Builders of large model aircraft, off-road model cars and small walking robots need a standard-size brushless high-voltage digital servo. It must drop into the mounts they already have and turn heavy control surfaces and legs quickly. It works outdoors, in spray and fine dust, and often holds a load for several seconds. Position is commanded by the usual pulse signal, and the lead has to leave through the underside because the ends of the opening are often boxed in.

The maker is a small precision machine shop that works in batches. It uses gear cutters of standard module and cannot hone or grind a bore under 3 mm.

| Need | Target or limit |
|---|---|
| Yearly volume | 5,000 |
| Stall torque at 8.4 V | 4.41 N m (45 kgf cm) |
| Working torque | 2.5 N m for 9 s in every 30 s |
| Speed at 8.4 V, no load | 0.09 s per 60° |
| Commanded travel | at least 150° |
| Arm | 20 mm long, pulling in any direction |
| Host opening | 40.5 × 21.5 mm |
| Host fixing | four 4.5 mm grommets on 48 × 10 mm |
| Output axis | 9.5 mm from the middle of the fixing pattern |
| Length over the mounts | at most 60 mm |
| Below the mounting face, without lead | at most 36 mm |
| Above the mounting face | at most 18 mm |
| Mass | at most 95 g |
| Arm connection | 25-tooth spline, 5.9 mm, with M3 screw |
| Supply and signal | 4.8 to 8.4 V; 500 to 2,500 µs; 300 mm lead, three-way plug at 2.54 mm |
| Sealing | keeps out spray and dust |

**Design reasoning**

**What torque and speed leave open**

A speed of 60° in 0.09 s is 111 rpm. The largest motor that suits a 21 mm wide body is a bought brushless unit, 17 mm across and 18 mm long. With its usual winding it gives 33,300 rpm at 8.4 V and 22 mN m at its 9.3 A stall.

Speed allows a ratio of at most 33,300 / 111 = 300. With an estimated 78% passed on by greased gears, torque needs at least 4.41 / (0.022 × 0.78) = 257. I take 300:1, which asks least of the motor: 4.41 / (300 × 0.78) = 18.8 mN m, or 8 A. That leaves no speed for gear drag, so the motor is ordered with 5% fewer turns of thicker wire: 35,000 / 300 = 117 rpm, or 0.086 s per 60°, which leaves 5% for the drag. So wound, it stalls at 23 mN m and 10.3 A, and draws 8.4 A for the 18.8 mN m.

A 20 mm arm adds a side pull of 4.41 / 0.020 = 220 N at stall. That load sizes the output bearings as much as the gears do.

**Folding 300:1 into a 37 mm room**

| Choice | Taken | Weighed against it | Why it loses |
|---|---|---|---|
| Motor | upright, beside the position sensor | lying along the body | needs a crossed-axis gear stage |
| Reduction | four spur stages | three stages of 6.7:1 | with a 16.5 mm output wheel the last pinion is 2.5 mm at its pitch circle, too thin for a pin inside |
| Axes | folded, gears 1 and 3 on one pin | all in line | the centres alone take 37.7 mm; the gear room is 37.0 mm long |
| Lower output bearing | inside the output gear | below it | lifts the output wheel about 2 mm |
| Position sensor | potentiometer on the output axis | magnet and chip | the magnet would sit in magnetic steel; the potentiometer wears instead |
| Case | milled aluminium | moulded plastic | holds the motor's heat in |

The stages are 8:50, 12:48, 9:36 and 11:33 teeth, or 6.25 × 4 × 4 × 3. Modules are 0.3, 0.3, 0.4 and 0.5 mm. The two loaded stages use 25° teeth. The output wheel is 17.1 mm across in a room 17.48 mm wide, so it cannot grow.

**Three gears, two ways of carrying them**

Pinions 1 and 3 run on a hard 2.285 mm pin that stands in two bronze bushes. Pinion 2 has a root diameter of only 2.88 mm. A 2.33 mm bore would leave 0.28 mm of wall, so it is solid and turns on its own journals.

Its lower bush has to stand almost above the motor pinion. The second wheel is therefore shaped like a hat and covers the boss that carries this bush. A window in the boss lets the first wheel reach the motor.

Each of the first three wheels is a separate piece, pressed on the ground-down teeth of its pinion. In one piece, a hob would have no room to run out beside the wheel.

**The output and its bearings**

The mesh force at stall is 4.41 / 0.00825 / cos 25° = 590 N. It acts 2.1 mm above the centre of the lower bearing, and the bearings stand 8.45 mm apart. The lower one takes 443 N and the upper one 147 N.

The arm adds up to 220 × 13.35 / 8.45 = 348 N above, or 128 N below, depending on its direction.

| Bearing | Static rating | Worst at 2.5 N m | Worst at stall |
|---|---|---|---|
| 6 × 13 × 3.5, lower | 440 N | 324 N | 570 N |
| 6 × 12 × 3, upper | 295 N | 280 N | 495 N |

Working loads fit if the rod pulls square to the arm and level with the middle of the exposed spline; 1 mm higher uses up the upper bearing's margin. Stall with a 20 mm arm goes beyond both ratings, which are only 440 / 570 = 0.77 and 295 / 495 = 0.60 of the load. The lower bearing cannot grow, as only 0.9 mm of steel is left between it and the tooth roots; a wider upper one would push up the shaft seal. Handbooks accept 0.5 for ball bearings that turn slowly and need not run quietly, so both can stay, at the price of small dents. A slanting rod or a shock loads them harder, so their play after repeated stalls of that kind has to be tested. At stall, a rod 38° off square brings the upper one down to 0.5; the buyer has yet to say whether rods slant further, which would need a support for the shaft's outer end.

A lug on the output gear meets two blocks in the cover at 90° each way. The controller turns back at 85°, so the blocks only catch a fault. The contact is 1.15 × 2.2 mm, which gives about 260 MPa at stall. That is close to the yield of the aluminium, and a run into the blocks at speed adds the rotor's energy. This blow has to be worked out, and the blocks faced with steel if they would yield.

**Getting rid of the heat**

At 2.5 N m the motor draws 4.78 A through 0.82 ohm, which is 18.7 W. I estimate that the closed case sheds 6 W. Nine seconds in thirty average 5.6 W.

The motor sits in a bore with 0.05 mm of play. Six grooves outside add 6 × 2 × 0.25 = 3 mm to the 19 mm of side height. The transistors hang under the board and press a 1 mm soft pad to 0.85 mm against the base.

The controller limits current to 8.6 A. It cuts back once 170 J more than the case sheds have gone into the winding. Copper at 85° resists about a quarter more, which makes 23.4 W. Nine seconds then take 9 × (23.4 − 6) = 157 J, where a reserve of 100 J would end after 6 s; whether the winding stands this heat, at stall too, has to be tested. So hot, the motor draws at most 8.4 / (0.82 × 1.25) = 8.2 A, which gives 4.3 N m at stall. The average also rises, to 23.4 × 9 / 30 = 7.0 W, so repeated holds shrink to 6 × 30 / 23.4 = 7.7 s. For the holds and the hot stall, the 3.5 mm still free below must go to a longer motor, which may make 6 × 30 / 9 = 20 W when hot. That motor and the case around it have to be worked out; the model doesn't have them. At the full 3.5 mm, about 4 g of motor and 3 g of case and screws would bring the 88 g to the limit of 95 g.

**Keeping water out**

Each case joint has a tongue that locates the parts and presses a 0.8 mm O-ring into 0.65 mm. A 0.6 mm ring seals the shaft, with 0.075 mm of squeeze a side. Small rings sit under the four screw heads. The lead leaves through a rubber sleeve that is 0.12 mm oversize a side in the base.

**Pieces, materials and processes**

At 5,000 a year in batches, machining from bar suits both the shop and the parts. A casting would still need every seat, groove and thread cut.

| Pieces | Material | Process | What it asks of the shape |
|---|---|---|---|
| Cover, middle case, base | aluminium 6061-T6 | milled in two set-ups, anodised | features reached from above or below |
| Output gear | stainless steel 420 | turned, milled, hobbed, splined, hardened, ground | spline runs out in the ring's groove |
| Wheels and pinions | stainless steel 420 | turned, hobbed, hardened | wheels and motor pinion broached; bores under 3 mm finished before hardening |
| Centre pin | bearing steel 100Cr6 | hardened, ground | plain cylinder |
| Four bushes | phosphor bronze | turned | sized again after pressing |
| Cable sleeve | NBR | moulded | blade forms the passage |
| Board | FR4 | etched, reflowed | two screws locate it |
| Film, thermal pad, foam | PET, silicone, foam | die-cut | flat |

Motor, potentiometer, ball bearings, O-rings, screws, transistors, capacitor and plugs are bought.

**Lead and sensor wires**

The three cores are soldered to the board, loop over its end and are bonded in the sleeve, so a pull stops there. Three slack wires join the potentiometer to the board by a small plug.

**Assembly and service**

1. Press in the lower bushes. Screw the potentiometer and then the motor, with its pinion already bonded on, under the deck.
2. Fit sleeve, pad and O-ring to the base. Plug in the sensor, screw the board to its posts, and only then solder the motor pins.
3. Slide gear 1 under the rear boss and insert the pin. Add gear 2, the output gear and gear 3, greasing each.
4. Add the upper bearing and the rings, then lower the cover.
5. Close the base with four M2 × 30 screws, which reach 6.7 mm into the cover.

The same screws hold both joints, so opening the base also frees the cover. For service, motor and board come out together.

**Check against the brief**

| Target | Verdict |
|---|---|
| 5,000 a year | the processes suit it; shop capacity to be tested |
| 4.41 N m stall | motor reaches it cold by estimate, to be tested, but only 4.3 N m with copper at 85°, a miss that the longer motor has to make good; the lower bearing is just over its rating even without arm load, 443 N against 440 N, which a slow bearing stands |
| 2.5 N m, 9 s in 30 s | missed: the 170 J reserve covers a first hold, 157 J, but hot copper averages 7.0 W against the 6 W shed, which cuts repeated holds to 7.7 s; needs a longer motor |
| 0.09 s per 60° | 0.086 s from motor speed and ratio, which leaves 5% for gear drag; to be tested |
| Travel 150° | met, 170° |
| 20 mm arm | at 2.5 N m within rating only with the rod square to the arm and level with the middle of the exposed spline, 280 N against 295 N; at stall beyond it, at 0.60 where 0.5 is accepted; slanting rod and shocks to be tested |
| Opening, fixing, axis | met: body 40 × 21 mm in 40.5 × 21.5 mm, holes 48 × 10 mm, axis at 9.5 mm |
| Length 60 mm | met, 54.5 mm |
| Below 36 mm, above 18 mm | met, 32.5 mm with sleeve and 15.9 mm |
| Mass 95 g | not shown yet: an estimated 88 g, of which the pieces make 84 g and the lead 4 g, to be weighed; the longer motor may use up the other 7 g, and anything over must come off the case |
| Arm connection | met: 25 teeth, 5.9 mm, M3 |
| Supply and signal | provided for; to be tested over the voltage range and from 500 to 2,500 µs; the lead leaves through the underside, but the model draws only about 40 mm of it outside, so 300 mm has to be specified |
| Spray and dust | to be tested |

Some other weak spots stay open. Tooth flanks see an estimated 2,560 MPa at stall, so stall is for moments only. At 2.5 N m they still see 2,560 × √(2.5 / 4.41) = 1,930 MPa, where handbooks give even case-hardened steel about 1,500 MPa for long life. Their life must be worked out, and the gears made wider or harder if it is too short. Output play is estimated at 1°, because the small bores scatter in hardening; the buyer has to be asked whether control surfaces stand that without flutter. The seal grooves leave only 0.45 mm of wall at the ends of the case; if trial pieces bend there, the grooves must move inward.

design.py (build123d, millimetres) builds the pieces and their assembly, and ends with product, the parts list, where each made piece names the folder of its shop programs. Its other words: bodies: what moves as one, the first standing still; joins: how the copies of a body hold; joints: a tree, each at 0 in the pose drawn; stops: copies that meet at the end of a range; couples: gears, screws, belts and cables; cables: drawn only; order: each copy with the way it comes from, and how far; show: about six seconds of the product at work; stands: false if it is held, hung or bolted down; mounted: what a wall, door or bench holds; yearly: how many are made in a year; spec: the ratings, loads, sizes and flows of such a product; drives: what moves each axis. Part 1 of 2:

FILE: design.py
"""Standard-size high-voltage brushless servo, 45 kgf cm, 0.09 s per 60 degrees."""

from collections import namedtuple
from math import acos, copysign, cos, pi, radians, sin, sqrt, tan

from build123d import *


# Case. Heights count from the deck, where middle case and cover meet; the base's own count from its underside.
LENGTH, WIDTH = 40, 21
BASE_H, MIDDLE_H, COVER_H = 6.5, 19, 12.5
CORNER_R, CORNER_CHAMFER = 3.5, 1.6  # output end, motor end
TOP_CHAMFER, SHOULDER_R = 1.5, 4.3
BOSS_D, BOSS_H, BOSS_BEVEL, SHAFT_HOLE_D = 14.3, 0.8, 0.5, 6.3
GROOVES, GROOVE_W, GROOVE_DEPTH, GROOVE_PITCH, GROOVE_FIRST, GROOVE_CORNER_R = 6, 1.1, 0.25, 2.66, 2.85, 2
BASE_CHAMFER, RELIEF_W, RELIEF_H = 1.8, 4.2, 2.2
SCREW_X, SCREW_Y = 17.5, 8
SCREW_D, SCREW_HOLE_D, SCREW_HEAD_D, SCREW_KNURLS = 2, 2.2, 3.8, 24
SCREW_L, SCREW_PITCH, SCREW_THREAD_DEPTH, SCREW_DRILL_DEPTH = 30, 0.4, 7.3, 8.2  # set to 0.2 N m with thread locker
LEAD_IN = 0.3  # chamfer at the mouth of each seat

# Ears: the standard servo mount, four grommet holes on 48 x 10.
EAR_SPAN, EAR_Z, EAR_T, EAR_R, EAR_CHAMFER, EAR_CHAMFER_END = 54.5, 1.6, 2.3, 1.6, 0.3, 21
MOUNT_X, MOUNT_Y, MOUNT_D, MOUNT_SLOT = 48, 10, 4.5, 2.6

# Case joints: a tongue locates in a groove and presses an O-ring on its floor
SEAL_LENGTH, SEAL_WIDTH, SEAL_CUT, SEAL_R = 38, 18.5, 5.7, 4  # the groove's centre line, an octagon
SEAL_GROOVE_W, SEAL_GROOVE_DEPTH, SEAL_CORD = 1.1, 1.3, 0.8
TONGUE_H, TONGUE_PLAY = 0.65, 0.04
SCREW_RING_CORD, SCREW_RING_SEAT_D, SCREW_RING_SEAT_H = 0.5, 3.2, 0.4

# Gear train: 6.25 x 4 x 4 x 3 = 300:1, so 35,000 rpm give 117 rpm. Greased, it passes on 78% (friction 0.1), so 4.41 N m take
# 18.8 of the motor's 23 mN m, at 8.4 A. The two loaded stages have 25 degree teeth. Backlash is what comes off each tooth
Gear = namedtuple("Gear", "module teeth shift tip_d pressure_angle backlash")
FAST_BACKLASH, LOADED_BACKLASH = 0.02, 0.012
MOTOR_PINION, WHEEL_1 = Gear(0.3, 8, 0.55, 3.2, 20, FAST_BACKLASH), Gear(0.3, 50, -0.55, 15.25, 20, FAST_BACKLASH)
PINION_1, WHEEL_2 = Gear(0.3, 12, 0.75, 4.55, 20, FAST_BACKLASH), Gear(0.3, 48, -0.75, 14.55, 20, FAST_BACKLASH)
PINION_2, WHEEL_3 = Gear(0.4, 9, 0.35, 4.6, 25, LOADED_BACKLASH), Gear(0.4, 36, -0.35, 14.9, 25, LOADED_BACKLASH)
PINION_3, OUTPUT_WHEEL = Gear(0.5, 11, 0.4, 6.8, 25, LOADED_BACKLASH), Gear(0.5, 33, -0.4, 17.1, 25, LOADED_BACKLASH)
OUTPUT_X = 9.5
CENTRE_X = OUTPUT_X - PINION_3.module * (PINION_3.teeth + OUTPUT_WHEEL.teeth) / 2
REAR_X = CENTRE_X - PINION_2.module * (PINION_2.teeth + WHEEL_3.teeth) / 2
MOTOR_X = CENTRE_X - MOTOR_PINION.module * (MOTOR_PINION.teeth + WHEEL_1.teeth) / 2
# Lubricant: 0.3 g of lithium EP grease with MoS2, NLGI 2, in all teeth, bores, bushes and bearings and on the shaft ring

# Gear stack: each wheel's underside and face width
WHEEL_1_Z, WHEEL_1_W = -1, 1
WHEEL_2_Z, WHEEL_2_W = 0.2, 1.4
OUTPUT_Z, OUTPUT_W = 1.9, 4.5
WHEEL_3_Z, WHEEL_3_W = 6.6, 2.2
MOTOR_PINION_Z, MOTOR_PINION_W = -1.4, 1.5
HAT_D, HAT_BORE_D, HAT_BORE_H, HAT_H = 9, 7.5, 4.2, 6.2  # wheel 2 covers the rear boss
THRUST_H, THRUST_2_D, THRUST_3_D, END_PLAY = 0.2, 2.7, 4.4, 0.1  # plain shoulders keep the teeth of pinions 2 and 3 off the bushes
PINION_3_Z, WHEEL_3_TOP = 1.8, WHEEL_3_Z + WHEEL_3_W
PINION_2_Z, STACK_TOP = WHEEL_2_Z + HAT_BORE_H - THRUST_H, WHEEL_3_TOP + THRUST_H

# Each wheel is broached and countersunk, and pressed on the ground-down teeth of its pinion, which key it.
# The tips grip; the flanks have play, which retaining compound fills
Stub = namedtuple("Stub", "d pilot_d grip")
STUB_1, STUB_2, STUB_3 = Stub(4, 3.4, 0.016), Stub(4, 3.2, 0.016), Stub(5.9, 5, 0.02)
STUB_CHAMFER, SOCKET_PLAY, SOCKET_LEAD_IN = 0.2, 0.03, 0.05
# The motor pinion's broached hole slides on the motor shaft, whose flat drives it; retaining compound for 175 degrees fills the play
MOTOR_PINION_PLAY, MOTOR_PINION_PILOT_D, MOTOR_PINION_SINK_D = 0.02, 1, 1.4

# Gears 1 and 3 turn on the centre pin, which stands in two bushes. Pinion 2 is cut on its own shaft, which turns in two more
Bush = namedtuple("Bush", "bore seat_d")
PIN_BUSH, JOURNAL_BUSH = Bush(2.3, 4), Bush(2, 3.5)
BUSH_L, BUSH_GRIP, BUSH_PROUD, BUSH_CHAMFER = 2, 0.03, 0.2, 0.15  # a sizing pin opens each bore again after pressing
PIN_PLAY, PIN_CHAMFER, CENTRE_PIN_L = 0.015, 0.2, 14
PIN_D, REAR_JOURNAL_D = PIN_BUSH.bore - PIN_PLAY, JOURNAL_BUSH.bore - PIN_PLAY
PINION_BORE_D = 2.33  # pinions 1 and 3 still run free after hardening, with their wheels pressed on

# Stop: a lug on the output gear meets two blocks in the cover flat on flat, though the controller turns back before them
LUG_W, LUG_R, LUG_TOP, LUG_FILLET = 3, 7.4, WHEEL_3_TOP, 2.2
TRAVEL, COMMANDED_TRAVEL = 90, 85

# Output shaft: the standard 25T servo spline, with an M3 arm screw.
SPLINE_TEETH, SPLINE_D, SPLINE_ROOT_D, SPLINE_ANGLE = 25, 5.9, 5.3, 90
SPLINE_Z, SPLINE_TOP, SPLINE_CHAMFER, ARM_SCREW_D, ARM_SCREW_PITCH, ARM_SCREW_SINK_D = 13.1, 17.5, 0.5, 3, 0.5, 3.8
ARM_THREAD_DEPTH, ARM_DRILL_DEPTH = 6, 7.2
# The spline runs out in the groove of the shaft ring, which the cover's reamed hole squeezes by 12%
SHAFT_RING_BORE, SHAFT_RING_CORD, SHAFT_GROOVE_D, SHAFT_GROOVE_W = 5, 0.6, 5.25, 0.75
# The ring enters that hole through a lead-in at the angle of ISO 3601-2, with both edges rounded
SEAL_LEAD_IN, SEAL_LEAD_IN_ANGLE, SEAL_EDGE_R = 0.3, 20, 0.15
# Open bearings, 686 below (static rating 440 N) and MR126 above (295 N). Only the lower one's outer ring is pressed, on the bench;
# the other three rings slide on by hand, so no fitting force goes through the balls
Bearing = namedtuple("Bearing", "bore od width inner_land outer_land ball")
LOWER_BEARING, UPPER_BEARING = Bearing(6, 13, 3.5, 7.9, 11.1, 2), Bearing(6, 12, 3, 7.7, 10.3, 1.6)
LOWER_BEARING_Z, UPPER_BEARING_Z, BEARING_RELIEF_H, BEARING_LEAD_IN = 0.3, STACK_TOP, 0.2, 0.15
BEARING_GRIP, BEARING_SLIP = 0.01, 0.01  # N6 for the ring that turns under the load, which has MC4 clearance
JOURNAL_D, POCKET_D = UPPER_BEARING.bore - BEARING_SLIP, LOWER_BEARING.od - BEARING_GRIP
SPIGOT_D, BEARING_SEAT_D = LOWER_BEARING.bore - BEARING_SLIP, UPPER_BEARING.od + BEARING_SLIP
HUB_D, SHAFT_D = 14.6, 6.7  # below and above the output wheel
DRIVE_SLOT_W, DRIVE_SLOT_L, DRIVE_SLOT_H = 1.5, 4.6, 2  # takes the potentiometer's blade

# Inside the cover
ROOF_Z = STACK_TOP + END_PLAY + BUSH_PROUD
STOP_BLOCK_Z, STOP_BLOCK_L, STOP_BLOCK_Y, STOP_BLOCK_R = WHEEL_3_Z, 3.3, 6.1, 1.6
ROOF_POCKET_X, ROOF_POCKET_Y, ROOF_POCKET_L, ROOF_POCKET_W, ROOF_POCKET_H = -4.8, 5.95, 18, 5.4, 2.2  # for lightness

# Deck, and the rooms under it
DECK_T, RECESS_D = 3.5, 15.8
OUTPUT_BOSS_D, POT_HOLE_D = 6.8, 3.2
REAR_BOSS_D, PINION_ROOM_D, WINDOW_TOP = 7, 4, 1.6
MOTOR_PLAY, DIVIDER_T, BAY_R = 0.05, 0.9, 2.6
POST_X, POST_Y, POST_D, POST_THREAD_DEPTH, POST_DRILL_DEPTH = 5, 5.9, 3.2, 4, 5  # two ribs end in the posts that carry the board
UNIT_SCREW_D, UNIT_SCREW_PITCH, UNIT_SCREW_L = 1.6, 0.35, 4  # of motor, potentiometer and board, set with thread locker
UNIT_SCREW_HOLE_D, UNIT_SCREW_SINK_D, UNIT_SCREW_SINK_H = 1.8, 3.4, 1.8

# Motor. Its can ends 0.5 above the base's rim, and only the smaller cap enters the tray
MOTOR_D, MOTOR_CAN_L, MOTOR_CAP_D, MOTOR_CAP_L = 17, 15, 14.5, 3
MOTOR_NOSE_D, MOTOR_NOSE_H, MOTOR_SHAFT_D, MOTOR_TIP_D, MOTOR_SCREW_Y, MOTOR_THREAD_DEPTH = 6, 0.8, 1.5, 1.2, 5.5, 3
ROTOR_D, ROTOR_L, MOTOR_FLAT_DEPTH = 7, 11, 0.1
PHASE_PINS, PHASE_PIN_D, PHASE_HOLE_D = [(3.4, 4.6 * k) for k in (-1, 0, 1)], 0.9, 1.1
HALL_PINS, HALL_PIN_D, HALL_HOLE_D = [(-5.6, 1.27 * k) for k in range(-2, 3)], 0.45, 0.65
MOTOR_PIN_L = 1.7

# Potentiometer, with a 40 mm lead and a JST SH plug
POT_D, POT_H, POT_EAR_T, POT_EAR_W, POT_SCREW_Y, POT_PILOT_D, POT_PILOT_H = 11, 4.5, 1.2, 3, 7.1, 5, 1
POT_SHAFT_D, POT_SHAFT_L, POT_BLADE_T, POT_BLADE_H = 3, 9.3, 1.55, 2.1
POT_SLIT_W, POT_SLIT_H = 0.4, 4.5  # the blade springs in its slot, and so has no play
POT_LUG_X, POT_LUG_PITCH, POT_LUG_W, POT_LUG_T, POT_WIRE_D = -7.2, 2, 1.2, 0.3, 0.6
SH_L, SH_W, SH_H, SH_PITCH, SH_MATED_H = 5, 2.9, 4.25, 1, 6.3  # JST BM03B-SRSS socket and SHR-03V plug
SH_NOSE_L, SH_NOSE_W, SH_NOSE_H, SH_KEY, SH_GRIP = 4, 2, 3, 0.5, 0.02  # the plug holds by friction
SH_X, SH_Y = 10.4, 4.7

# Base, board and pads, in the base's heights
BASE_FLOOR, BASE_RIM, TRAY_LEAD_IN = 1, 0.5, 0.2
FILM_L, FILM_W, FILM_T, FILM_X = 7.5, 13, 0.1, -1.3
BOARD_T, BOARD_PLAY, BOARD_END_X, BOARD_CORNER_R, BOARD_HOLE_D = 0.8, 0.3, 13.9, 1, 1.7  # the lead passes the board's end
MOTOR_END_Z, MOTOR_GAP = BASE_H + MIDDLE_H - DECK_T - MOTOR_CAN_L - MOTOR_CAP_L, 0.35  # the gap takes the film and the motor's tolerance
BOARD_TOP = MOTOR_END_Z - MOTOR_GAP
BOARD_Z = BOARD_TOP - BOARD_T
FET_SIZE, FET_H, FET_OFFSET = 3.3, 1, 3.4  # one on each side of a phase pin
CAPACITOR_D, CAPACITOR_H, CAPACITOR_FOOT, CAPACITOR_X, CAPACITOR_Y = 6.3, 7.7, 6.6, 10, -2.3
THERMAL_PAD_L, THERMAL_PAD_W, THERMAL_PAD_T = 10.5, 13, 1
FOAM_SIZE, FOAM_T, PAD_R = 8, 2, 1  # keeps the lead's loop off the potentiometer's lugs
LEAD_PAD_X, LEAD_PAD_PITCH, LEAD_HOLE_D = 5, 2, 1.1

SLEEVE_X, SLEEVE_L = 15, 5.4
COLLAR_X, COLLAR_Y, COLLAR_H, COLLAR_R = 4.2, 7.6, 1.2, 0.6
BOOT_X, BOOT_EDGE_X, BOOT_Y, CORE_D = 3.6, 2.7, 6.6, 1.3
SLEEVE_EDGE_R = 0.3
NECK_X, NECK_Y, NECK_R, FLANGE_H = 3.2, 6.4, 1.1, 0.8
NECK_SQUEEZE, PASSAGE_D, PASSAGE_WEB = 0.12, 1.15, 0.4  # the sleeve seals in the base and grips each core
PLUG_L, PLUG_W, PLUG_T, PLUG_PITCH, PLUG_KEY = 14, 7.8, 2.6, 2.54, 0.7  # JR servo plug
PLUG_X = 50
BASE_Z = 17
DECK_Z = BASE_Z + BASE_H + MIDDLE_H

CASE_SCREWS = [(sx * SCREW_X, sy * SCREW_Y) for sx in (-1, 1) for sy in (-1, 1)]
MOTOR_SCREWS = [(MOTOR_X, side * MOTOR_SCREW_Y) for side in (-1, 1)]
POT_SCREWS = [(OUTPUT_X, side * POT_SCREW_Y) for side in (-1, 1)]
GROOVE_ZS = [-GROOVE_FIRST - k * GROOVE_PITCH for k in range(GROOVES)]
PHASE_PADS = [(MOTOR_X + x, y) for x, y in PHASE_PINS]
HALL_PADS = [(MOTOR_X + x, y) for x, y in HALL_PINS]
LEAD_PADS = [(LEAD_PAD_X, k * LEAD_PAD_PITCH) for k in (-1, 0, 1)]
POSTS = [(POST_X, side * POST_Y) for side in (-1, 1)]
SHOULDER_X, SHOULDER_Z = SHOULDER_R - LENGTH / 2, COVER_H - SHOULDER_R
RECESS_Z, REAR_BOSS_H, POST_Z = WHEEL_1_Z - BUSH_PROUD, PINION_2_Z - BUSH_PROUD, BOARD_TOP - BASE_H - MIDDLE_H
OUTPUT_TOP, POCKET_TOP, BEARING_TOP = OUTPUT_Z + OUTPUT_W, LOWER_BEARING_Z + LOWER_BEARING.width, UPPER_BEARING_Z + UPPER_BEARING.width
BEARING_SEAT_TOP, SHAFT_GROOVE_Z = BEARING_TOP + END_PLAY, SPLINE_Z - SHAFT_GROOVE_W
SEAL_MOUTH_Z, SEAL_MOUTH_D = BEARING_TOP + BEARING_RELIEF_H, SHAFT_HOLE_D + 2 * SEAL_LEAD_IN * tan(radians(SEAL_LEAD_IN_ANGLE))
REAR_JOURNAL_L = BUSH_L - END_PLAY
POT_UNDERSIDE = BASE_H + MIDDLE_H - DECK_T - POT_H
UP = (Align.CENTER, Align.CENTER, Align.MIN)
DOWN = (Align.CENTER, Align.CENTER, Align.MAX)


# Outlines


def case_outline():
    """The body seen from above."""
    with BuildSketch() as outline:
        Rectangle(LENGTH, WIDTH)
        fillet(outline.vertices().group_by(Axis.X)[-1], CORNER_R)
        chamfer(outline.vertices().group_by(Axis.X)[0], CORNER_CHAMFER)
    return outline.sketch


def groove_outline():
    """The floor of a cooling groove, which rounds off the motor end's chamfers."""
    with BuildSketch() as outline:
        add(case_outline())
        offset(amount=-GROOVE_DEPTH)
        fillet([v for v in outline.vertices() if v.X < 0], GROOVE_CORNER_R)
    return outline.sketch


def seal_outline(grow=0.0):
    """The octagon that passes inside the four screws; grow counts from the seal's centre line."""
    with BuildSketch() as outline:
        Rectangle(SEAL_LENGTH + 2 * grow, SEAL_WIDTH + 2 * grow)
        chamfer(outline.vertices(), SEAL_CUT + grow * (2 - sqrt(2)))
        fillet(outline.vertices(), SEAL_R + grow)
    return outline.sketch


def seal_band(width):
    with BuildSketch() as band:
        add(seal_outline(width / 2))
        add(seal_outline(-width / 2), mode=Mode.SUBTRACT)
    return band.sketch


def room_outline():
    """The inside of the tongues, and so of the cover and of the electronics bay."""
    return seal_outline(TONGUE_PLAY - SEAL_GROOVE_W / 2)


def ear_outline():
    with BuildSketch() as outline:
        RectangleRounded(EAR_SPAN, WIDTH, EAR_R)
        with GridLocations(MOUNT_X, MOUNT_Y, 2, 2):
            Circle(MOUNT_D / 2, mode=Mode.SUBTRACT)
        with GridLocations(EAR_SPAN, MOUNT_Y, 2, 2):
            Rectangle(EAR_SPAN - MOUNT_X, MOUNT_SLOT, mode=Mode.SUBTRACT)
    return outline.sketch


def roof_outline():
    """The top of the gear room, narrowed by the two blocks that the stop lug meets."""
    with BuildSketch() as outline:
        add(room_outline())
        with Locations((OUTPUT_X - LUG_W / 2 - STOP_BLOCK_L / 2, 0)), GridLocations(0, 2 * STOP_BLOCK_Y + WIDTH, 1, 2):
            Rectangle(STOP_BLOCK_L, WIDTH, mode=Mode.SUBTRACT)
        fillet([v for v in outline.vertices() if 0 < v.X < OUTPUT_X and abs(v.Y) > STOP_BLOCK_Y + STOP_BLOCK_R], STOP_BLOCK_R)
    return outline.sketch


def roof_pocket_outline(side):
    with BuildSketch() as outline, Locations((ROOF_POCKET_X, side * ROOF_POCKET_Y)):
        SlotOverall(ROOF_POCKET_L, ROOF_POCKET_W)
    return outline.sketch


def ribbed_outline():
    """The inside of the middle case's tongue, less the two ribs."""
    with BuildSketch() as outline:
        add(room_outline())
        for x, y in POSTS:
            SlotCenterPoint((x, 2 * y), (x, y), POST_D, mode=Mode.SUBTRACT)
        fillet([v for v in outline.vertices() if abs(v.X - POST_X) < POST_D and abs(v.Y) > POST_Y + BAY_R], BAY_R)
    return outline.sketch


def bay_outline():
    """The electronics bay, parted from the motor by a thin round wall."""
    with BuildSketch() as outline:
        add(ribbed_outline())
        split(bisect_by=Plane.YZ.offset(MOTOR_X + MOTOR_D / 8))
        with Locations((MOTOR_X, 0)):
            Circle(MOTOR_D / 2 + DIVIDER_T, mode=Mode.SUBTRACT)
        fillet([v for v in outline.vertices() if v.X < CENTRE_X], BAY_R)
    return outline.sketch


def tray_outline(inset=0.0):
    return seal_outline(-SEAL_GROOVE_W / 2 - BASE_RIM - inset)


def board_outline():
    with BuildSketch() as outline:
        add(tray_outline(BOARD_PLAY))
        split(bisect_by=Plane.YZ.offset(BOARD_END_X), keep=Keep.BOTTOM)
        fillet(outline.vertices().group_by(Axis.X)[-1], BOARD_CORNER_R)
    return outline.sketch


def lug_outline():
    """The output gear's collar, with the stop lug on +x."""
    with BuildSketch() as outline:
        Rectangle(LUG_R, LUG_W, align=(Align.MIN, Align.CENTER))
        Circle(LUG_R, mode=Mode.INTERSECT)
        Circle(SHAFT_D / 2)
        fillet([v for v in outline.vertices() if 0 < v.X < SHAFT_D / 2 and abs(v.Y) > LUG_W / 4], LUG_FILLET)
    return outline.sketch


def passage_outline():
    """The way of the flat lead through the sleeve: a round for each core."""
    with BuildSketch() as outline:
        with GridLocations(0, CORE_D, 1, 3):
            Circle(PASSAGE_D / 2)
        Rectangle(PASSAGE_WEB, 2 * CORE_D)
    return outline.sketch


def polar(radius, angle):
    return radius * cos(angle), radius * sin(angle)


def gear_outline(gear):
    """Involute teeth, one of them on +x."""
    pressure = radians(gear.pressure_angle)
    pitch_r, tip_r = gear.module * gear.teeth / 2, gear.tip_d / 2
    base_r, root_r = pitch_r * cos(pressure), pitch_r - gear.module * (1.25 - gear.shift)
    thickness = gear.module * (pi / 2 + 2 * gear.shift * tan(pressure)) - gear.backlash

    def half_tooth(radius):
        roll = acos(min(base_r / radius, 1))
        return thickness / (2 * pitch_r) + tan(pressure) - pressure - tan(roll) + roll

    radii = [root_r + (tip_r - root_r) * k / 5 for k in range(6)]
    step = 2 * pi / gear.teeth
    with BuildSketch() as outline:
        with BuildLine():
            for middle in (k * step for k in range(gear.teeth)):
                rising = [polar(r, middle - half_tooth(r)) for r in radii]
                falling = [polar(r, middle + half_tooth(r)) for r in reversed(radii)]
                Spline(*rising)
                ThreePointArc(rising[-1], polar(tip_r, middle), falling[0])
                Spline(*falling)
                ThreePointArc(falling[-1], polar(root_r, middle + step / 2), polar(root_r, middle + step - half_tooth(root_r)))
        make_face()
    return outline.sketch


def socket_outline(pinion, stub):
    """A wheel's broached hole, which grips the tips of its pinion's stub and drives by their flanks."""
    with BuildSketch() as outline:
        add(gear_outline(pinion._replace(tip_d=stub.d - stub.grip, backlash=pinion.backlash - SOCKET_PLAY)))
        Circle(stub.pilot_d / 2)
    return outline.sketch


def motor_tip_outline(play=0.0):
    """The tip of the motor shaft with its flat on +x, or with play the hole that takes it."""
    radius = (MOTOR_TIP_D + play) / 2
    with BuildSketch() as outline:
        Circle(radius)
        split(bisect_by=Plane.YZ.offset(radius - MOTOR_FLAT_DEPTH), keep=Keep.BOTTOM)
    return outline.sketch


def vee_outline(depth):
    """One vee of the spline, on +x, from its root outward."""
    half = depth * tan(radians(SPLINE_ANGLE / 2))
    return [(SPLINE_ROOT_D / 2 + depth, -half), (SPLINE_ROOT_D / 2, 0), (SPLINE_ROOT_D / 2 + depth, half)]


def shoulder_cone():
    """Centre (x, z) of the shoulder chamfer's edge on the side face: an arc of the shoulder's own radius."""
    a, b = Vector(CORNER_CHAMFER - LENGTH / 2, SHOULDER_Z), Vector(SHOULDER_X, COVER_H - TOP_CHAMFER)
    centre = (a + b) / 2 + (b - a).normalized().rotate(Axis.Z, -90) * sqrt(SHOULDER_R**2 - (b - a).length ** 2 / 4)
    return centre.X, centre.Y


def seat(x, z, d, depth, way, lead_in=LEAD_IN):
    """A round seat on the centre plane with a chamfered mouth at z, going up (way 1) or down (-1)."""
    with BuildPart() as hollow:
        with Locations(Plane((x, 0, z), z_dir=(0, 0, way))):
            Cylinder(d / 2, depth, align=UP)
            Cone(d / 2 + lead_in, d / 2, lead_in, align=UP)
    return hollow.part


def turned(profile):
    """A solid of revolution about z, from the (diameter, z) corners of its section."""
    with BuildPart() as blank:
        with BuildSketch(Plane.XZ):
            with BuildLine():
                Polyline(*[(d / 2, z) for d, z in profile], close=True)
            make_face()
        revolve(axis=Axis.Z)
    return blank.part


# Case


def shaft_hole():
    """The relief over the upper bearing's inner ring, and from z = 0 up the shaft ring's lead-in and bore."""
    relief_r, bore_r = UPPER_BEARING.outer_land / 2, SHAFT_HOLE_D / 2
    with BuildPart() as hollow:
        with BuildSketch(Plane.XZ) as profile:
            Polygon((0, -BEARING_RELIEF_H), (relief_r, -BEARING_RELIEF_H), (relief_r, 0), (SEAL_MOUTH_D / 2, 0),
                    (bore_r, SEAL_LEAD_IN), (bore_r, COVER_H), (0, COVER_H), align=None)
            fillet([v for v in profile.vertices() if 0 < v.X < relief_r and v.Y < COVER_H], SEAL_EDGE_R)
        revolve(axis=Axis.Z)
    return hollow.part


def make_gear_cover():
    cone_x, cone_z = shoulder_cone()
    with BuildPart() as ears:
        with BuildSketch(Plane.XY.offset(EAR_Z)):
            add(ear_outline())
        extrude(amount=EAR_T)
        chamfer(ears.edges().group_by(Axis.Z)[-1] + ears.edges().group_by(Axis.Z)[0], EAR_CHAMFER)
        with Locations((0, 0, EAR_Z)):
            Box(2 * EAR_CHAMFER_END, WIDTH, EAR_T, align=UP)
        # The chamfers run out in their cutter's cone
        for z, way in ((EAR_Z, 1), (EAR_Z + EAR_T, -1)):
            with Locations(Plane((0, 0, z), z_dir=(0, 0, way), x_dir=(1, 0, 0))), GridLocations(2 * EAR_CHAMFER_END, WIDTH + 2 * EAR_CHAMFER, 2, 2):
                Cone(2 * EAR_CHAMFER, 0, 2 * EAR_CHAMFER, align=UP, mode=Mode.SUBTRACT)
    with BuildPart() as shoulder_chamfer:
        with BuildSketch(Plane.XY.offset(cone_z)):
            with Locations((cone_x - SHOULDER_R, WIDTH / 2)):
                Polygon((0, 0), (-SHOULDER_R, 0), (-SHOULDER_R, -SHOULDER_R), align=None)
        revolve(axis=Axis((cone_x, 0, cone_z), (0, 1, 0)), revolution_arc=90)
        mirror(about=Plane.XZ)
    with BuildPart() as cover:
        # Body, with its top chamfer and shoulder
        extrude(case_outline(), COVER_H)
        chamfer(cover.edges().group_by(Axis.Z)[-1].filter_by(lambda e: e.center().X > SHOULDER_X), TOP_CHAMFER)
        with BuildSketch(Plane.XZ) as side:
            Rectangle(LENGTH, COVER_H, align=(Align.CENTER, Align.MIN))
            fillet(side.vertices().group_by(Axis.Y)[-1].sort_by(Axis.X)[0], SHOULDER_R)
        extrude(amount=WIDTH, both=True, mode=Mode.INTERSECT)
        add(shoulder_chamfer.part, mode=Mode.SUBTRACT)
        # Ears and boss
        add(ears.part)
        with Locations((OUTPUT_X, 0, COVER_H)):
            Cylinder(BOSS_D / 2, BOSS_H, align=UP)
        chamfer(cover.edges().group_by(Axis.Z)[-1], BOSS_BEVEL)
        # Tongue and gear room
        extrude(seal_band(SEAL_GROOVE_W - 2 * TONGUE_PLAY), TONGUE_H, dir=(0, 0, -1))
        extrude(room_outline(), STOP_BLOCK_Z, mode=Mode.SUBTRACT)
        extrude(roof_outline(), ROOF_Z, mode=Mode.SUBTRACT)
        for side in (-1, 1):
            extrude(roof_pocket_outline(side), ROOF_Z + ROOF_POCKET_H, mode=Mode.SUBTRACT)
        # Seats of the bearing and the two bushes, and the hole in which the shaft ring runs
        add(seat(OUTPUT_X, ROOF_Z, BEARING_SEAT_D, BEARING_SEAT_TOP - ROOF_Z, 1, BEARING_LEAD_IN), mode=Mode.SUBTRACT)
        with Locations((OUTPUT_X, 0, SEAL_MOUTH_Z)):
            add(shaft_hole(), mode=Mode.SUBTRACT)
        for x, bush in ((CENTRE_X, PIN_BUSH), (REAR_X, JOURNAL_BUSH)):
            add(seat(x, ROOF_Z, bush.seat_d, BUSH_L - BUSH_PROUD, 1), mode=Mode.SUBTRACT)
        # Four M2 threads
        with Locations(*CASE_SCREWS):
            Cylinder(SCREW_D / 2, SCREW_THREAD_DEPTH, align=UP, mode=Mode.SUBTRACT)
            Cylinder((SCREW_D - SCREW_PITCH) / 2, SCREW_DRILL_DEPTH, align=UP, mode=Mode.SUBTRACT)
    return cover.part


def make_middle_case():
    with BuildPart() as middle:
        # Body with its cooling grooves
        extrude(case_outline(), MIDDLE_H, dir=(0, 0, -1))
        for z in GROOVE_ZS:
            with BuildSketch(Plane.XY.offset(z)):
                Rectangle(2 * LENGTH, 2 * WIDTH)
                add(groove_outline(), mode=Mode.SUBTRACT)
            extrude(amount=GROOVE_W / 2, both=True, mode=Mode.SUBTRACT)
        # Seal groove above, tongue below
        extrude(seal_band(SEAL_GROOVE_W), SEAL_GROOVE_DEPTH, dir=(0, 0, -1), mode=Mode.SUBTRACT)
        with BuildSketch(Plane.XY.offset(-MIDDLE_H)):
            add(seal_band(SEAL_GROOVE_W - 2 * TONGUE_PLAY))
        extrude(amount=-TONGUE_H)
        # Output boss for the lower bearing, and the rear boss over the motor pinion
        with Locations((OUTPUT_X, 0)):
            Cylinder(OUTPUT_BOSS_D / 2, LOWER_BEARING_Z, align=UP)
            Cylinder(SPIGOT_D / 2, POCKET_TOP, align=UP)
        chamfer(middle.edges().group_by(Axis.Z)[-1], LEAD_IN)
        with Locations((REAR_X, 0)):
            Cylinder(REAR_BOSS_D / 2, REAR_BOSS_H, align=UP)
        # Recess for wheel 1, and the window through which it slides in and meshes
        with Locations((CENTRE_X, 0, RECESS_Z)):
            Cylinder(RECESS_D / 2, WINDOW_TOP, align=UP, mode=Mode.SUBTRACT)
        with Locations((CENTRE_X - RECESS_D / 2, 0)):
            Box(REAR_BOSS_D, WIDTH, WINDOW_TOP, align=(Align.MIN, Align.CENTER, Align.MIN), mode=Mode.SUBTRACT)
        add(seat(CENTRE_X, RECESS_Z, PIN_BUSH.seat_d, BUSH_L - BUSH_PROUD, -1), mode=Mode.SUBTRACT)
        add(seat(REAR_X, REAR_BOSS_H, JOURNAL_BUSH.seat_d, BUSH_L - BUSH_PROUD, -1), mode=Mode.SUBTRACT)
        # Motor bore and electronics bay
        with BuildSketch(Plane.XY.offset(-DECK_T)):
            add(bay_outline())
            with Locations((MOTOR_X, 0)):
                Circle((MOTOR_D + MOTOR_PLAY) / 2)
        extrude(amount=-MIDDLE_H, mode=Mode.SUBTRACT)
        add(seat(MOTOR_X, -DECK_T, MOTOR_NOSE_D, MOTOR_NOSE_H + END_PLAY, 1), mode=Mode.SUBTRACT)
        add(seat(OUTPUT_X, -DECK_T, POT_PILOT_D, POT_PILOT_H + END_PLAY, 1), mode=Mode.SUBTRACT)
        with Locations((MOTOR_X, 0, -DECK_T)):
            Cylinder(PINION_ROOM_D / 2, DECK_T + WINDOW_TOP, align=UP, mode=Mode.SUBTRACT)
        # Posts for the board, with their M1.6 threads
        with Locations((0, 0, POST_Z)), Locations(*POSTS):
            Cylinder(POST_D / 2, -MIDDLE_H - POST_Z, align=UP)
            Cylinder(UNIT_SCREW_D / 2, POST_THREAD_DEPTH, align=UP, mode=Mode.SUBTRACT)
            Cylinder((UNIT_SCREW_D - UNIT_SCREW_PITCH) / 2, POST_DRILL_DEPTH, align=UP, mode=Mode.SUBTRACT)
        # Holes
        with Locations((OUTPUT_X, 0)):
            Hole(POT_HOLE_D / 2)
        with Locations(*CASE_SCREWS):
            Hole(SCREW_HOLE_D / 2)
        with Locations(*MOTOR_SCREWS):
            CounterBoreHole(UNIT_SCREW_HOLE_D / 2, UNIT_SCREW_SINK_D / 2, UNIT_SCREW_SINK_H, DECK_T)
        with Locations(*POT_SCREWS):
            Hole(UNIT_SCREW_D / 2, DECK_T)
    return middle.part


def make_base():
    with BuildPart() as base:
        extrude(case_outline(), BASE_H)
        chamfer(base.edges().group_by(Axis.Z)[0], BASE_CHAMFER)
        # A diagonal relief for each screw head, with the seat of its ring
        with BuildSketch():
            for x, y in CASE_SCREWS:
                SlotCenterPoint((x + RELIEF_W * x / SCREW_X, y + RELIEF_W * y / SCREW_Y), (x, y), RELIEF_W)
        extrude(amount=RELIEF_H, mode=Mode.SUBTRACT)
        with Locations(*CASE_SCREWS):
            Cylinder(SCREW_RING_SEAT_D / 2, RELIEF_H + SCREW_RING_SEAT_H, align=UP, mode=Mode.SUBTRACT)
            Hole(SCREW_HOLE_D / 2)
        # Tray with its lead-in, seal groove, and the sleeve's opening
        with BuildSketch(Plane.XY.offset(BASE_FLOOR)):
            add(tray_outline())
        extrude(amount=BASE_H, mode=Mode.SUBTRACT)
        chamfer(max(base.faces().sort_by(Axis.Z)[-1].inner_wires(), key=lambda w: w.length).edges(), TRAY_LEAD_IN)
        with BuildSketch(Plane.XY.offset(BASE_H)):
            add(seal_band(SEAL_GROOVE_W))
        extrude(amount=-SEAL_GROOVE_DEPTH, mode=Mode.SUBTRACT)
        with BuildSketch(), Locations((SLEEVE_X, 0)):
            RectangleRounded(NECK_X, NECK_Y, NECK_R)
        extrude(amount=BASE_FLOOR, mode=Mode.SUBTRACT)
    return base.part


def make_cable_sleeve():
    with BuildPart() as sleeve:
        # Collar outside, neck in the base's floor, flange inside
        with BuildSketch():
            RectangleRounded(COLLAR_X, COLLAR_Y, COLLAR_R)
        extrude(amount=-COLLAR_H)
        fillet(sleeve.edges().group_by(Axis.Z)[0], SLEEVE_EDGE_R)
        with BuildSketch():
            RectangleRounded(NECK_X, NECK_Y, NECK_R)
            offset(amount=NECK_SQUEEZE)
        extrude(amount=BASE_FLOOR)
        with BuildSketch(Plane.XY.offset(BASE_FLOOR)):
            RectangleRounded(COLLAR_X, COLLAR_Y - 0.4, NECK_R)
        extrude(amount=FLANGE_H)
        chamfer(sleeve.edges().group_by(Axis.Z)[-1], LEAD_IN)
        # Barrel-shaped boot
        with BuildSketch() as boot:
            with BuildLine():
                flank = ThreePointArc((BOOT_EDGE_X / 2, -BOOT_Y / 2), (BOOT_X / 2, 0), (BOOT_EDGE_X / 2, BOOT_Y / 2))
                mirror(flank, about=Plane.YZ)
                for y in (-BOOT_Y / 2, BOOT_Y / 2):
                    Line((-BOOT_EDGE_X / 2, y), (BOOT_EDGE_X / 2, y))
            make_face()
            fillet(boot.vertices(), COLLAR_R)
        extrude(amount=-SLEEVE_L)
        fillet(sleeve.edges().group_by(Axis.Z)[0], SLEEVE_EDGE_R)
        # Passage that grips the flat lead
        extrude(passage_outline(), SLEEVE_L, both=True, mode=Mode.SUBTRACT)
    return sleeve.part


# Gears, pin and bushes. The output gear and pinions 1 to 3 keep the deck's heights; the others stand on z = 0.


def toothed(profile, gear, bottom, top):
    """A turned blank, hobbed between two heights."""
    with BuildPart() as part:
        add(turned(profile))
        with BuildSketch(Plane.XY.offset(bottom)):
            Circle(gear.tip_d)
            add(gear_outline(gear._replace(tip_d=gear.tip_d + 0.02)), mode=Mode.SUBTRACT)
        extrude(amount=top - bottom, mode=Mode.SUBTRACT)
    return part.part


def output_profile():
    """The output gear's blank from its bearing pocket round to the spline's top."""
    relief_d, floor = LOWER_BEARING.outer_land, POCKET_TOP + BEARING_RELIEF_H
    return [
        (0, floor), (relief_d, floor), (relief_d, POCKET_TOP),
        (POCKET_D, POCKET_TOP), (POCKET_D, LOWER_BEARING_Z + LEAD_IN), (POCKET_D + 2 * LEAD_IN, LOWER_BEARING_Z),
        (HUB_D, LOWER_BEARING_Z), (HUB_D, OUTPUT_Z), (OUTPUT_WHEEL.tip_d, OUTPUT_Z), (OUTPUT_WHEEL.tip_d, OUTPUT_TOP),
        (SHAFT_D, OUTPUT_TOP), (SHAFT_D, UPPER_BEARING_Z), (JOURNAL_D, UPPER_BEARING_Z), (JOURNAL_D, SHAFT_GROOVE_Z),
        (SHAFT_GROOVE_D, SHAFT_GROOVE_Z), (SHAFT_GROOVE_D, SPLINE_Z), (SPLINE_D, SPLINE_Z),
        (SPLINE_D, SPLINE_TOP - SPLINE_CHAMFER), (SPLINE_D - 2 * SPLINE_CHAMFER, SPLINE_TOP), (0, SPLINE_TOP),
    ]


def make_output_gear():
    with BuildPart() as gear:
        add(toothed(output_profile(), OUTPUT_WHEEL, OUTPUT_Z, OUTPUT_TOP))
        # Stop lug and spline
        with BuildSketch(Plane.XY.offset(OUTPUT_TOP)):
            add(lug_outline())
        extrude(amount=LUG_TOP - OUTPUT_TOP)
        with BuildSketch(Plane.XY.offset(SPLINE_Z)), PolarLocations(0, SPLINE_TEETH):
            Polygon(*reversed(vee_outline((SPLINE_D - SPLINE_ROOT_D) / 2 + 0.02)), align=None)
        extrude(amount=SPLINE_TOP - SPLINE_Z, mode=Mode.SUBTRACT)
        # M3 thread for the arm screw
        with Locations((0, 0, SPLINE_TOP)):
            CounterSinkHole(ARM_SCREW_D / 2, ARM_SCREW_SINK_D / 2, ARM_THREAD_DEPTH, counter_sink_angle=90)
            Hole((ARM_SCREW_D - ARM_SCREW_PITCH) / 2, ARM_DRILL_DEPTH)
        # Slot that turns the potentiometer
        with BuildSketch(Plane.XY.offset(POCKET_TOP + BEARING_RELIEF_H)):
            SlotOverall(DRIVE_SLOT_L, DRIVE_SLOT_W)
        extrude(amount=DRIVE_SLOT_H, mode=Mode.SUBTRACT)
    return gear.part


def stub_profile(stub, end, shoulder):
    """Ground-down teeth, from their chamfered end to the shoulder on which the wheel stops."""
    return [(stub.d - 2 * STUB_CHAMFER, end), (stub.d, end + copysign(STUB_CHAMFER, shoulder - end)), (stub.d, shoulder)]


def journal_profile(shoulder, way):
    """One of pinion 2's journals, from its end to the rim of its thrust shoulder; way is 1 for the upper."""
    end = shoulder + way * REAR_JOURNAL_L
    return [(REAR_JOURNAL_D - 2 * PIN_CHAMFER, end), (REAR_JOURNAL_D, end - way * PIN_CHAMFER), (REAR_JOURNAL_D, shoulder), (THRUST_2_D, shoulder)]


def make_motor_pinion():
    with BuildPart() as part:
        extrude(gear_outline(MOTOR_PINION), MOTOR_PINION_W)
        extrude(motor_tip_outline(MOTOR_PINION_PLAY), MOTOR_PINION_W, dir=(0, 0, 1), mode=Mode.SUBTRACT)
        add(seat(0, 0, MOTOR_PINION_PILOT_D, MOTOR_PINION_W, 1, (MOTOR_PINION_SINK_D - MOTOR_PINION_PILOT_D) / 2), mode=Mode.SUBTRACT)
    return part.part


def make_first_pinion():
    shoulder, tip_d = WHEEL_1_Z + WHEEL_1_W, PINION_1.tip_d
    profile = [(PINION_BORE_D, WHEEL_1_Z), *stub_profile(STUB_1, WHEEL_1_Z, shoulder), (tip_d, shoulder), (tip_d, PINION_3_Z), (PINION_BORE_D, PINION_3_Z)]
    return toothed(profile, PINION_1, WHEEL_1_Z, PINION_3_Z)


def make_second_pinion():
    """Solid, with a journal at each end."""
    end, shoulder, tip_d = PINION_2_Z + THRUST_H, WHEEL_2_Z + HAT_H, PINION_2.tip_d
    profile = [
        (0, PINION_2_Z - REAR_JOURNAL_L), *journal_profile(PINION_2_Z, -1), (THRUST_2_D, end), *stub_profile(STUB_2, end, shoulder),
        (tip_d, shoulder), (tip_d, WHEEL_3_TOP), (THRUST_2_D, WHEEL_3_TOP), *reversed(journal_profile(STACK_TOP, 1)), (0, STACK_TOP + REAR_JOURNAL_L),
    ]
    return toothed(profile, PINION_2, end, WHEEL_3_TOP)


def make_third_pinion():
    profile = [
        (PINION_BORE_D, STACK_TOP), (THRUST_3_D, STACK_TOP), (THRUST_3_D, WHEEL_3_TOP), *stub_profile(STUB_3, WHEEL_3_TOP, WHEEL_3_Z),
        (PINION_3.tip_d, WHEEL_3_Z), (PINION_3.tip_d, PINION_3_Z), (PINION_BORE_D, PINION_3_Z),
    ]
    return toothed(profile, PINION_3, PINION_3_Z, WHEEL_3_TOP)


def socket(pinion, stub, mouth, depth, way):
    """The room for a pinion's stub, countersunk at its mouth and going up (way 1) or down (-1)."""
    with BuildPart() as hollow:
        with BuildSketch(Plane.XY.offset(mouth)):
            add(socket_outline(pinion, stub))
        extrude(amount=way * depth)
        add(seat(0, mouth, stub.pilot_d - 0.1, depth, way, (stub.d - stub.pilot_d + 0.1) / 2 + SOCKET_LEAD_IN))
    return hollow.part


def make_first_wheel():
    with BuildPart() as wheel:
        extrude(gear_outline(WHEEL_1), WHEEL_1_W)
        add(socket(PINION_1, STUB_1, WHEEL_1_W, WHEEL_1_W, -1), mode=Mode.SUBTRACT)
    return wheel.part


def make_second_wheel():
    with BuildPart() as wheel:
        extrude(gear_outline(WHEEL_2), WHEEL_2_W)
        Cylinder(HAT_D / 2, HAT_H, align=UP)
        Cylinder(HAT_BORE_D / 2, HAT_BORE_H, align=UP, mode=Mode.SUBTRACT)
        add(socket(PINION_2, STUB_2, HAT_H, HAT_H, -1), mode=Mode.SUBTRACT)
    return wheel.part

def make_third_wheel():
    with BuildPart() as wheel:
        extrude(gear_outline(WHEEL_3), WHEEL_3_W)
        add(socket(PINION_3, STUB_3, 0, WHEEL_3_W, 1), mode=Mode.SUBTRACT)
    return wheel.part


def make_centre_pin():
    with BuildPart() as pin:
        Cylinder(PIN_D / 2, CENTRE_PIN_L, align=UP)
        chamfer(pin.edges().filter_by(GeomType.CIRCLE), PIN_CHAMFER)
    return pin.part


def bronze_bush(bush):
    """The chamfered end at z = BUSH_L goes into the seat."""
    with BuildPart() as part:
        Cylinder((bush.seat_d + BUSH_GRIP) / 2, BUSH_L, align=UP)
        chamfer(part.edges().group_by(Axis.Z)[-1], BUSH_CHAMFER)
        add(seat(0, 0, bush.bore, BUSH_L, 1, BUSH_CHAMFER), mode=Mode.SUBTRACT)
    return part.part


def make_pin_bush():
    return bronze_bush(PIN_BUSH)


def make_journal_bush():
    return bronze_bush(JOURNAL_BUSH)


# Board and pads


def make_control_board():
    with BuildPart() as board:
        extrude(board_outline(), BOARD_T, dir=(0, 0, 1))
        for pads, d in ((PHASE_PADS, PHASE_HOLE_D), (HALL_PADS, HALL_HOLE_D), (LEAD_PADS, LEAD_HOLE_D), (POSTS, BOARD_HOLE_D)):
            with Locations(*pads):
                Hole(d / 2)
    return board.part


def pad(length, width, thickness):
    with BuildPart() as part:
        with BuildSketch():
            RectangleRounded(length, width, PAD_R)
        extrude(amount=thickness)
    return part.part


def make_insulating_film():
    """Covers the motor's end between its two rows of pins."""
    return pad(FILM_L, FILM_W, FILM_T)


def make_thermal_pad():
    return pad(THERMAL_PAD_L, THERMAL_PAD_W, THERMAL_PAD_T)


def make_foam_pad():
    return pad(FOAM_SIZE, FOAM_SIZE, FOAM_T)


# Bought parts


def make_motor_stator():
    """Can, winding and Hall board; the mounting face is z = 0."""
    with BuildPart() as motor:
        Cylinder(MOTOR_D / 2, MOTOR_CAN_L, align=DOWN)
        chamfer(motor.edges().filter_by(GeomType.CIRCLE), 0.4)
        Cylinder(MOTOR_CAP_D / 2, MOTOR_CAN_L + MOTOR_CAP_L, align=DOWN)
        Cylinder((MOTOR_NOSE_D - 0.02) / 2, MOTOR_NOSE_H, align=UP)
        for pins, d in ((PHASE_PINS, PHASE_PIN_D), (HALL_PINS, HALL_PIN_D)):
            with Locations((0, 0, -MOTOR_CAN_L - MOTOR_CAP_L)), Locations(*pins):
                Cylinder(d / 2, MOTOR_PIN_L, align=DOWN)
        with GridLocations(0, 2 * MOTOR_SCREW_Y, 1, 2):
            Hole(UNIT_SCREW_D / 2, MOTOR_THREAD_DEPTH)
        with Locations((0, 0, -MOTOR_CAN_L / 2)):
            Cylinder(ROTOR_D / 2 + 0.2, ROTOR_L + 0.2, mode=Mode.SUBTRACT)
        Hole((MOTOR_SHAFT_D + 0.04) / 2)
    return motor.part


def make_motor_rotor():
    """The shaft's tip has a flat for the pinion, and a shoulder on which it stops."""
    shoulder = DECK_T + MOTOR_PINION_Z
    with BuildPart() as rotor:
        with Locations((0, 0, shoulder)):
            Cylinder(MOTOR_SHAFT_D / 2, shoulder + MOTOR_CAN_L + MOTOR_CAP_L - 0.4, align=DOWN)
            Cylinder(MOTOR_TIP_D / 2, MOTOR_PINION_W, align=UP)
        chamfer(rotor.edges().group_by(Axis.Z)[-1], 0.15)
        with BuildSketch(Plane.XY.offset(shoulder)):
            Circle(MOTOR_SHAFT_D / 2)
            add(motor_tip_outline(), mode=Mode.SUBTRACT)
        extrude(amount=MOTOR_PINION_W, mode=Mode.SUBTRACT)
        with Locations((0, 0, -MOTOR_CAN_L / 2)):
            Cylinder(ROTOR_D / 2, ROTOR_L)
    return rotor.part


def make_potentiometer_body():
    """The mounting face is z = 0."""
    with BuildPart() as pot:
        Cylinder(POT_D / 2, POT_H, align=DOWN)
        Cylinder((POT_PILOT_D - 0.04) / 2, POT_PILOT_H, align=UP)
        with BuildSketch():
            SlotCenterToCenter(2 * POT_SCREW_Y, POT_EAR_W, rotation=90)
        extrude(amount=-POT_EAR_T)
        with GridLocations(0, 2 * POT_SCREW_Y, 1, 2):
            Hole(UNIT_SCREW_HOLE_D / 2)
        with Locations((0, 0, -POT_H)), GridLocations(0, POT_LUG_PITCH, 1, 3):
            Box(-POT_LUG_X + POT_LUG_W / 2, POT_LUG_W, POT_LUG_T, align=(Align.MAX, Align.CENTER, Align.MIN))
        with Locations((0, 0, -POT_H / 2)):
            Cylinder(POT_D / 3 + 0.2, 1.2, mode=Mode.SUBTRACT)
            Cylinder((POT_SHAFT_D + 0.04) / 2, POT_H, align=UP, mode=Mode.SUBTRACT)
    return pot.part


def make_potentiometer_shaft():
    with BuildPart() as shaft:
        with Locations((0, 0, -POT_H / 2)):
            Cylinder(POT_D / 3, 1)
            Cylinder(POT_SHAFT_D / 2, POT_H / 2 + POT_SHAFT_L, align=UP)
        with Locations((0, 0, POT_SHAFT_L)), GridLocations(0, POT_BLADE_T + POT_SHAFT_D, 1, 2):
            Box(POT_D, POT_SHAFT_D, POT_BLADE_H, align=DOWN, mode=Mode.SUBTRACT)
        chamfer(shaft.edges().group_by(Axis.Z)[-1].filter_by(Axis.X), 0.2)
        with Locations((0, 0, POT_SHAFT_L)):
            Box(POT_D, POT_SLIT_W, POT_SLIT_H, align=DOWN, mode=Mode.SUBTRACT)
    return shaft.part


def ring(bore, outside, height):
    with BuildPart() as part:
        Cylinder(outside / 2, height, align=UP)
        Hole(bore / 2)
    return part.part


def inner_ring(bearing):
    """With the row of balls, as one band."""
    with BuildPart() as inner:
        add(ring(bearing.bore, bearing.inner_land, bearing.width))
        with Locations((0, 0, bearing.width / 2)):
            Torus((bearing.bore + bearing.od) / 4, bearing.ball / 2 - 0.02)
    return inner.part


def outer_ring(bearing):
    with BuildPart() as outer:
        add(ring(bearing.outer_land, bearing.od, bearing.width))
        with Locations((0, 0, bearing.width / 2)):
            Torus((bearing.bore + bearing.od) / 4, bearing.ball / 2, mode=Mode.SUBTRACT)
    return outer.part


def make_bearing_inner_ring():
    return inner_ring(LOWER_BEARING)


def make_bearing_outer_ring():
    return outer_ring(LOWER_BEARING)


def make_upper_bearing_inner_ring():
    return inner_ring(UPPER_BEARING)


def make_upper_bearing_outer_ring():
    return outer_ring(UPPER_BEARING)


def cap_screw(d, length, head_d, key, knurls=0):
    with BuildPart() as screw:
        Cylinder(d / 2, length, align=DOWN)
        chamfer(screw.edges().group_by(Axis.Z)[0], 0.12 * d)
        Cylinder(head_d / 2, d, align=UP)
        fillet(screw.edges().group_by(Axis.Z)[-1], 0.15 * d)
        with BuildSketch(Plane.XY.offset(d)):
            RegularPolygon(key / 2, 6, major_radius=False)
        extrude(amount=-0.55 * d, mode=Mode.SUBTRACT)
        if knurls:
            with PolarLocations(head_d / 2, knurls):
                Box(0.14, 0.14, d, rotation=(0, 0, 45), align=UP, mode=Mode.SUBTRACT)
    return screw.part


def make_case_screw():
    return cap_screw(SCREW_D, SCREW_L, SCREW_HEAD_D, 1.5, SCREW_KNURLS)


def make_unit_screw():
    return cap_screw(UNIT_SCREW_D, UNIT_SCREW_L, 3, 1.5)


def o_ring(bore, cord):
    with BuildPart() as part:
        Torus((bore + cord) / 2, cord / 2)
    return part.part


def make_shaft_ring():
    """As stretched in its groove."""
    return o_ring(SHAFT_GROOVE_D, SHAFT_RING_CORD)


def make_screw_ring():
    return o_ring(SCREW_D, SCREW_RING_CORD)


def make_joint_ring():
    """A round O-ring, as it lies in its groove."""
    path = seal_outline().wire()
    with BuildPart() as part:
        with BuildSketch(Plane(path @ 0, z_dir=path % 0)):
            Circle(SEAL_CORD / 2)
        sweep(path=path)
    return part.part


def make_bridge_transistor():
    with BuildPart() as part:
        Box(FET_SIZE, FET_SIZE, FET_H, align=DOWN)
    return part.part


def make_bulk_capacitor():
    with BuildPart() as part:
        Cylinder(CAPACITOR_D / 2, CAPACITOR_H, align=UP)
        fillet(part.edges().group_by(Axis.Z)[-1], 0.4)
        Box(CAPACITOR_FOOT, CAPACITOR_FOOT, 1.5, align=UP)
    return part.part


def sensor_nose(length):
    """The part of the sensor's plug that enters the socket; two bevels key it."""
    with BuildPart() as nose:
        with Locations((0, 0, SH_H)):
            Box(length, SH_NOSE_W, SH_NOSE_H, align=DOWN)
        chamfer(nose.edges().filter_by(Axis.Z).group_by(Axis.Y)[-1], SH_KEY)
    return nose.part


def make_sensor_socket():
    with BuildPart() as part:
        Box(SH_L, SH_W, SH_H, align=UP)
        add(sensor_nose(SH_NOSE_L), mode=Mode.SUBTRACT)
    return part.part


def make_sensor_plug():
    with BuildPart() as part:
        add(sensor_nose(SH_NOSE_L + SH_GRIP))
        with Locations((0, 0, SH_H)):
            Box(SH_L, SH_W, SH_MATED_H - SH_H, align=UP)
        with Locations((0, 0, SH_MATED_H)), GridLocations(SH_PITCH, 0, 3, 1):
            Box(0.7, 1, 1, align=DOWN, mode=Mode.SUBTRACT)
    return part.part


def make_plug():
    """Lies along +x from the lead's end; two bevels key it."""
    with BuildPart() as plug:
        Box(PLUG_L, PLUG_W, PLUG_T, align=(Align.MIN, Align.CENTER, Align.MIN))
        chamfer(plug.edges().filter_by(Axis.X).group_by(Axis.Z)[-1], PLUG_KEY)
        with Locations((PLUG_L, 0, PLUG_T / 2)), GridLocations(0, PLUG_PITCH, 1, 3):
            Box(PLUG_L, 1, 1, mode=Mode.SUBTRACT)
        with Locations((0.6 * PLUG_L, 0, PLUG_T)), GridLocations(0, PLUG_PITCH * 0.9, 1, 3):
            Box(2.5, 1.3, 0.5, align=DOWN, mode=Mode.SUBTRACT)
    return plug.part


def on_deck(x=0.0, y=0.0, z=0.0, turn=0.0, flip=False):
    return Location((x, y, DECK_Z + z), (180 if flip else 0, 0, turn))


def on_base(x=0.0, y=0.0, z=0.0, flip=False):
    return Location((x, y, BASE_Z + z), (180 if flip else 0, 0, 0))


RING_Z = (-SEAL_GROOVE_DEPTH - TONGUE_H) / 2
# Where two teeth would meet, half a pitch brings the pinion into mesh. Each turn is passed on to the gears before it
GEAR_2_TURN = 180 / PINION_2.teeth
GEAR_1_TURN = 180 / PINION_1.teeth - GEAR_2_TURN * WHEEL_2.teeth / PINION_1.teeth
MOTOR_TURN = 180 / MOTOR_PINION.teeth - GEAR_1_TURN * WHEEL_1.teeth / MOTOR_PINION.teeth

if __name__ == "__main__":
    pin_bush, journal_bush, joint_ring, transistor = make_pin_bush(), make_journal_bush(), make_joint_ring(), make_bridge_transistor()
    case_screw, unit_screw, screw_ring = make_case_screw(), make_unit_screw(), make_screw_ring()
    assembly = Compound(children=[
        on_deck() * make_middle_case(),  # Middle case-1
        on_deck() * make_gear_cover(),  # Gear cover-1
        on_base() * make_base(),  # Base-1
        *[on_base(x, y, RELIEF_H, flip=True) * case_screw for x, y in CASE_SCREWS],  # Case screw
        *[on_base(x, y, RELIEF_H + SCREW_RING_SEAT_H / 2) * screw_ring for x, y in CASE_SCREWS],  # Screw ring
        on_deck(z=RING_Z) * joint_ring,  # Joint ring-1
        on_base(z=BASE_H + RING_Z) * joint_ring,  # Joint ring-2
        on_deck(OUTPUT_X, 0, SPLINE_Z - SHAFT_GROOVE_W / 2) * make_shaft_ring(),  # Shaft ring-1
        on_deck(MOTOR_X, 0, -DECK_T) * make_motor_stator(),  # Motor stator-1
        on_deck(MOTOR_X, 0, -DECK_T, MOTOR_TURN) * make_motor_rotor(),  # Motor rotor-1
        *[on_deck(x, y, -UNIT_SCREW_SINK_H) * unit_screw for x, y in MOTOR_SCREWS],  # Unit screw
        on_deck(MOTOR_X, 0, MOTOR_PINION_Z, MOTOR_TURN) * make_motor_pinion(),  # Motor pinion-1
        on_deck(CENTRE_X, 0, WHEEL_1_Z, GEAR_1_TURN) * make_first_wheel(),  # First wheel-1
        on_deck(CENTRE_X, turn=GEAR_1_TURN) * make_first_pinion(),  # First pinion-1
        on_deck(REAR_X, 0, WHEEL_2_Z, GEAR_2_TURN) * make_second_wheel(),  # Second wheel-1
        on_deck(REAR_X, turn=GEAR_2_TURN) * make_second_pinion(),  # Second pinion-1
        on_deck(CENTRE_X, 0, WHEEL_3_Z) * make_third_wheel(),  # Third wheel-1
        on_deck(CENTRE_X) * make_third_pinion(),  # Third pinion-1
        on_deck(OUTPUT_X) * make_output_gear(),  # Output gear-1
        on_deck(CENTRE_X, 0, WHEEL_1_Z - BUSH_L) * make_centre_pin(),  # Centre pin-1
        on_deck(CENTRE_X, 0, WHEEL_1_Z, flip=True) * pin_bush,  # Pin bush-1
        on_deck(CENTRE_X, 0, STACK_TOP + END_PLAY) * pin_bush,  # Pin bush-2
        on_deck(REAR_X, 0, PINION_2_Z, flip=True) * journal_bush,  # Journal bush-1
        on_deck(REAR_X, 0, STACK_TOP + END_PLAY) * journal_bush,  # Journal bush-2
        on_deck(OUTPUT_X, 0, LOWER_BEARING_Z) * make_bearing_inner_ring(),  # Bearing inner ring-1
        on_deck(OUTPUT_X, 0, LOWER_BEARING_Z) * make_bearing_outer_ring(),  # Bearing outer ring-1
        on_deck(OUTPUT_X, 0, UPPER_BEARING_Z) * make_upper_bearing_inner_ring(),  # Upper bearing inner ring-1
        on_deck(OUTPUT_X, 0, UPPER_BEARING_Z) * make_upper_bearing_outer_ring(),  # Upper bearing outer ring-1
        on_deck(OUTPUT_X, 0, -DECK_T) * make_potentiometer_body(),  # Potentiometer body-1
        on_deck(OUTPUT_X, 0, -DECK_T) * make_potentiometer_shaft(),  # Potentiometer shaft-1
        *[on_deck(x, y, -DECK_T - POT_EAR_T, flip=True) * unit_screw for x, y in POT_SCREWS],  # Unit screw
        on_base(z=BOARD_Z) * make_control_board(),  # Control board-1
        *[on_base(x, y, BOARD_Z, flip=True) * unit_screw for x, y in POSTS],  # Unit screw
        *[on_base(x + FET_OFFSET, y, BOARD_Z) * transistor for x, y in PHASE_PADS],  # High-side transistor
        *[on_base(x - FET_OFFSET, y, BOARD_Z) * transistor for x, y in PHASE_PADS],  # Low-side transistor
        on_base(CAPACITOR_X, CAPACITOR_Y, BOARD_TOP) * make_bulk_capacitor(),  # Bulk capacitor-1
        on_base(SH_X, SH_Y, BOARD_TOP) * make_sensor_socket(),  # Sensor socket-1
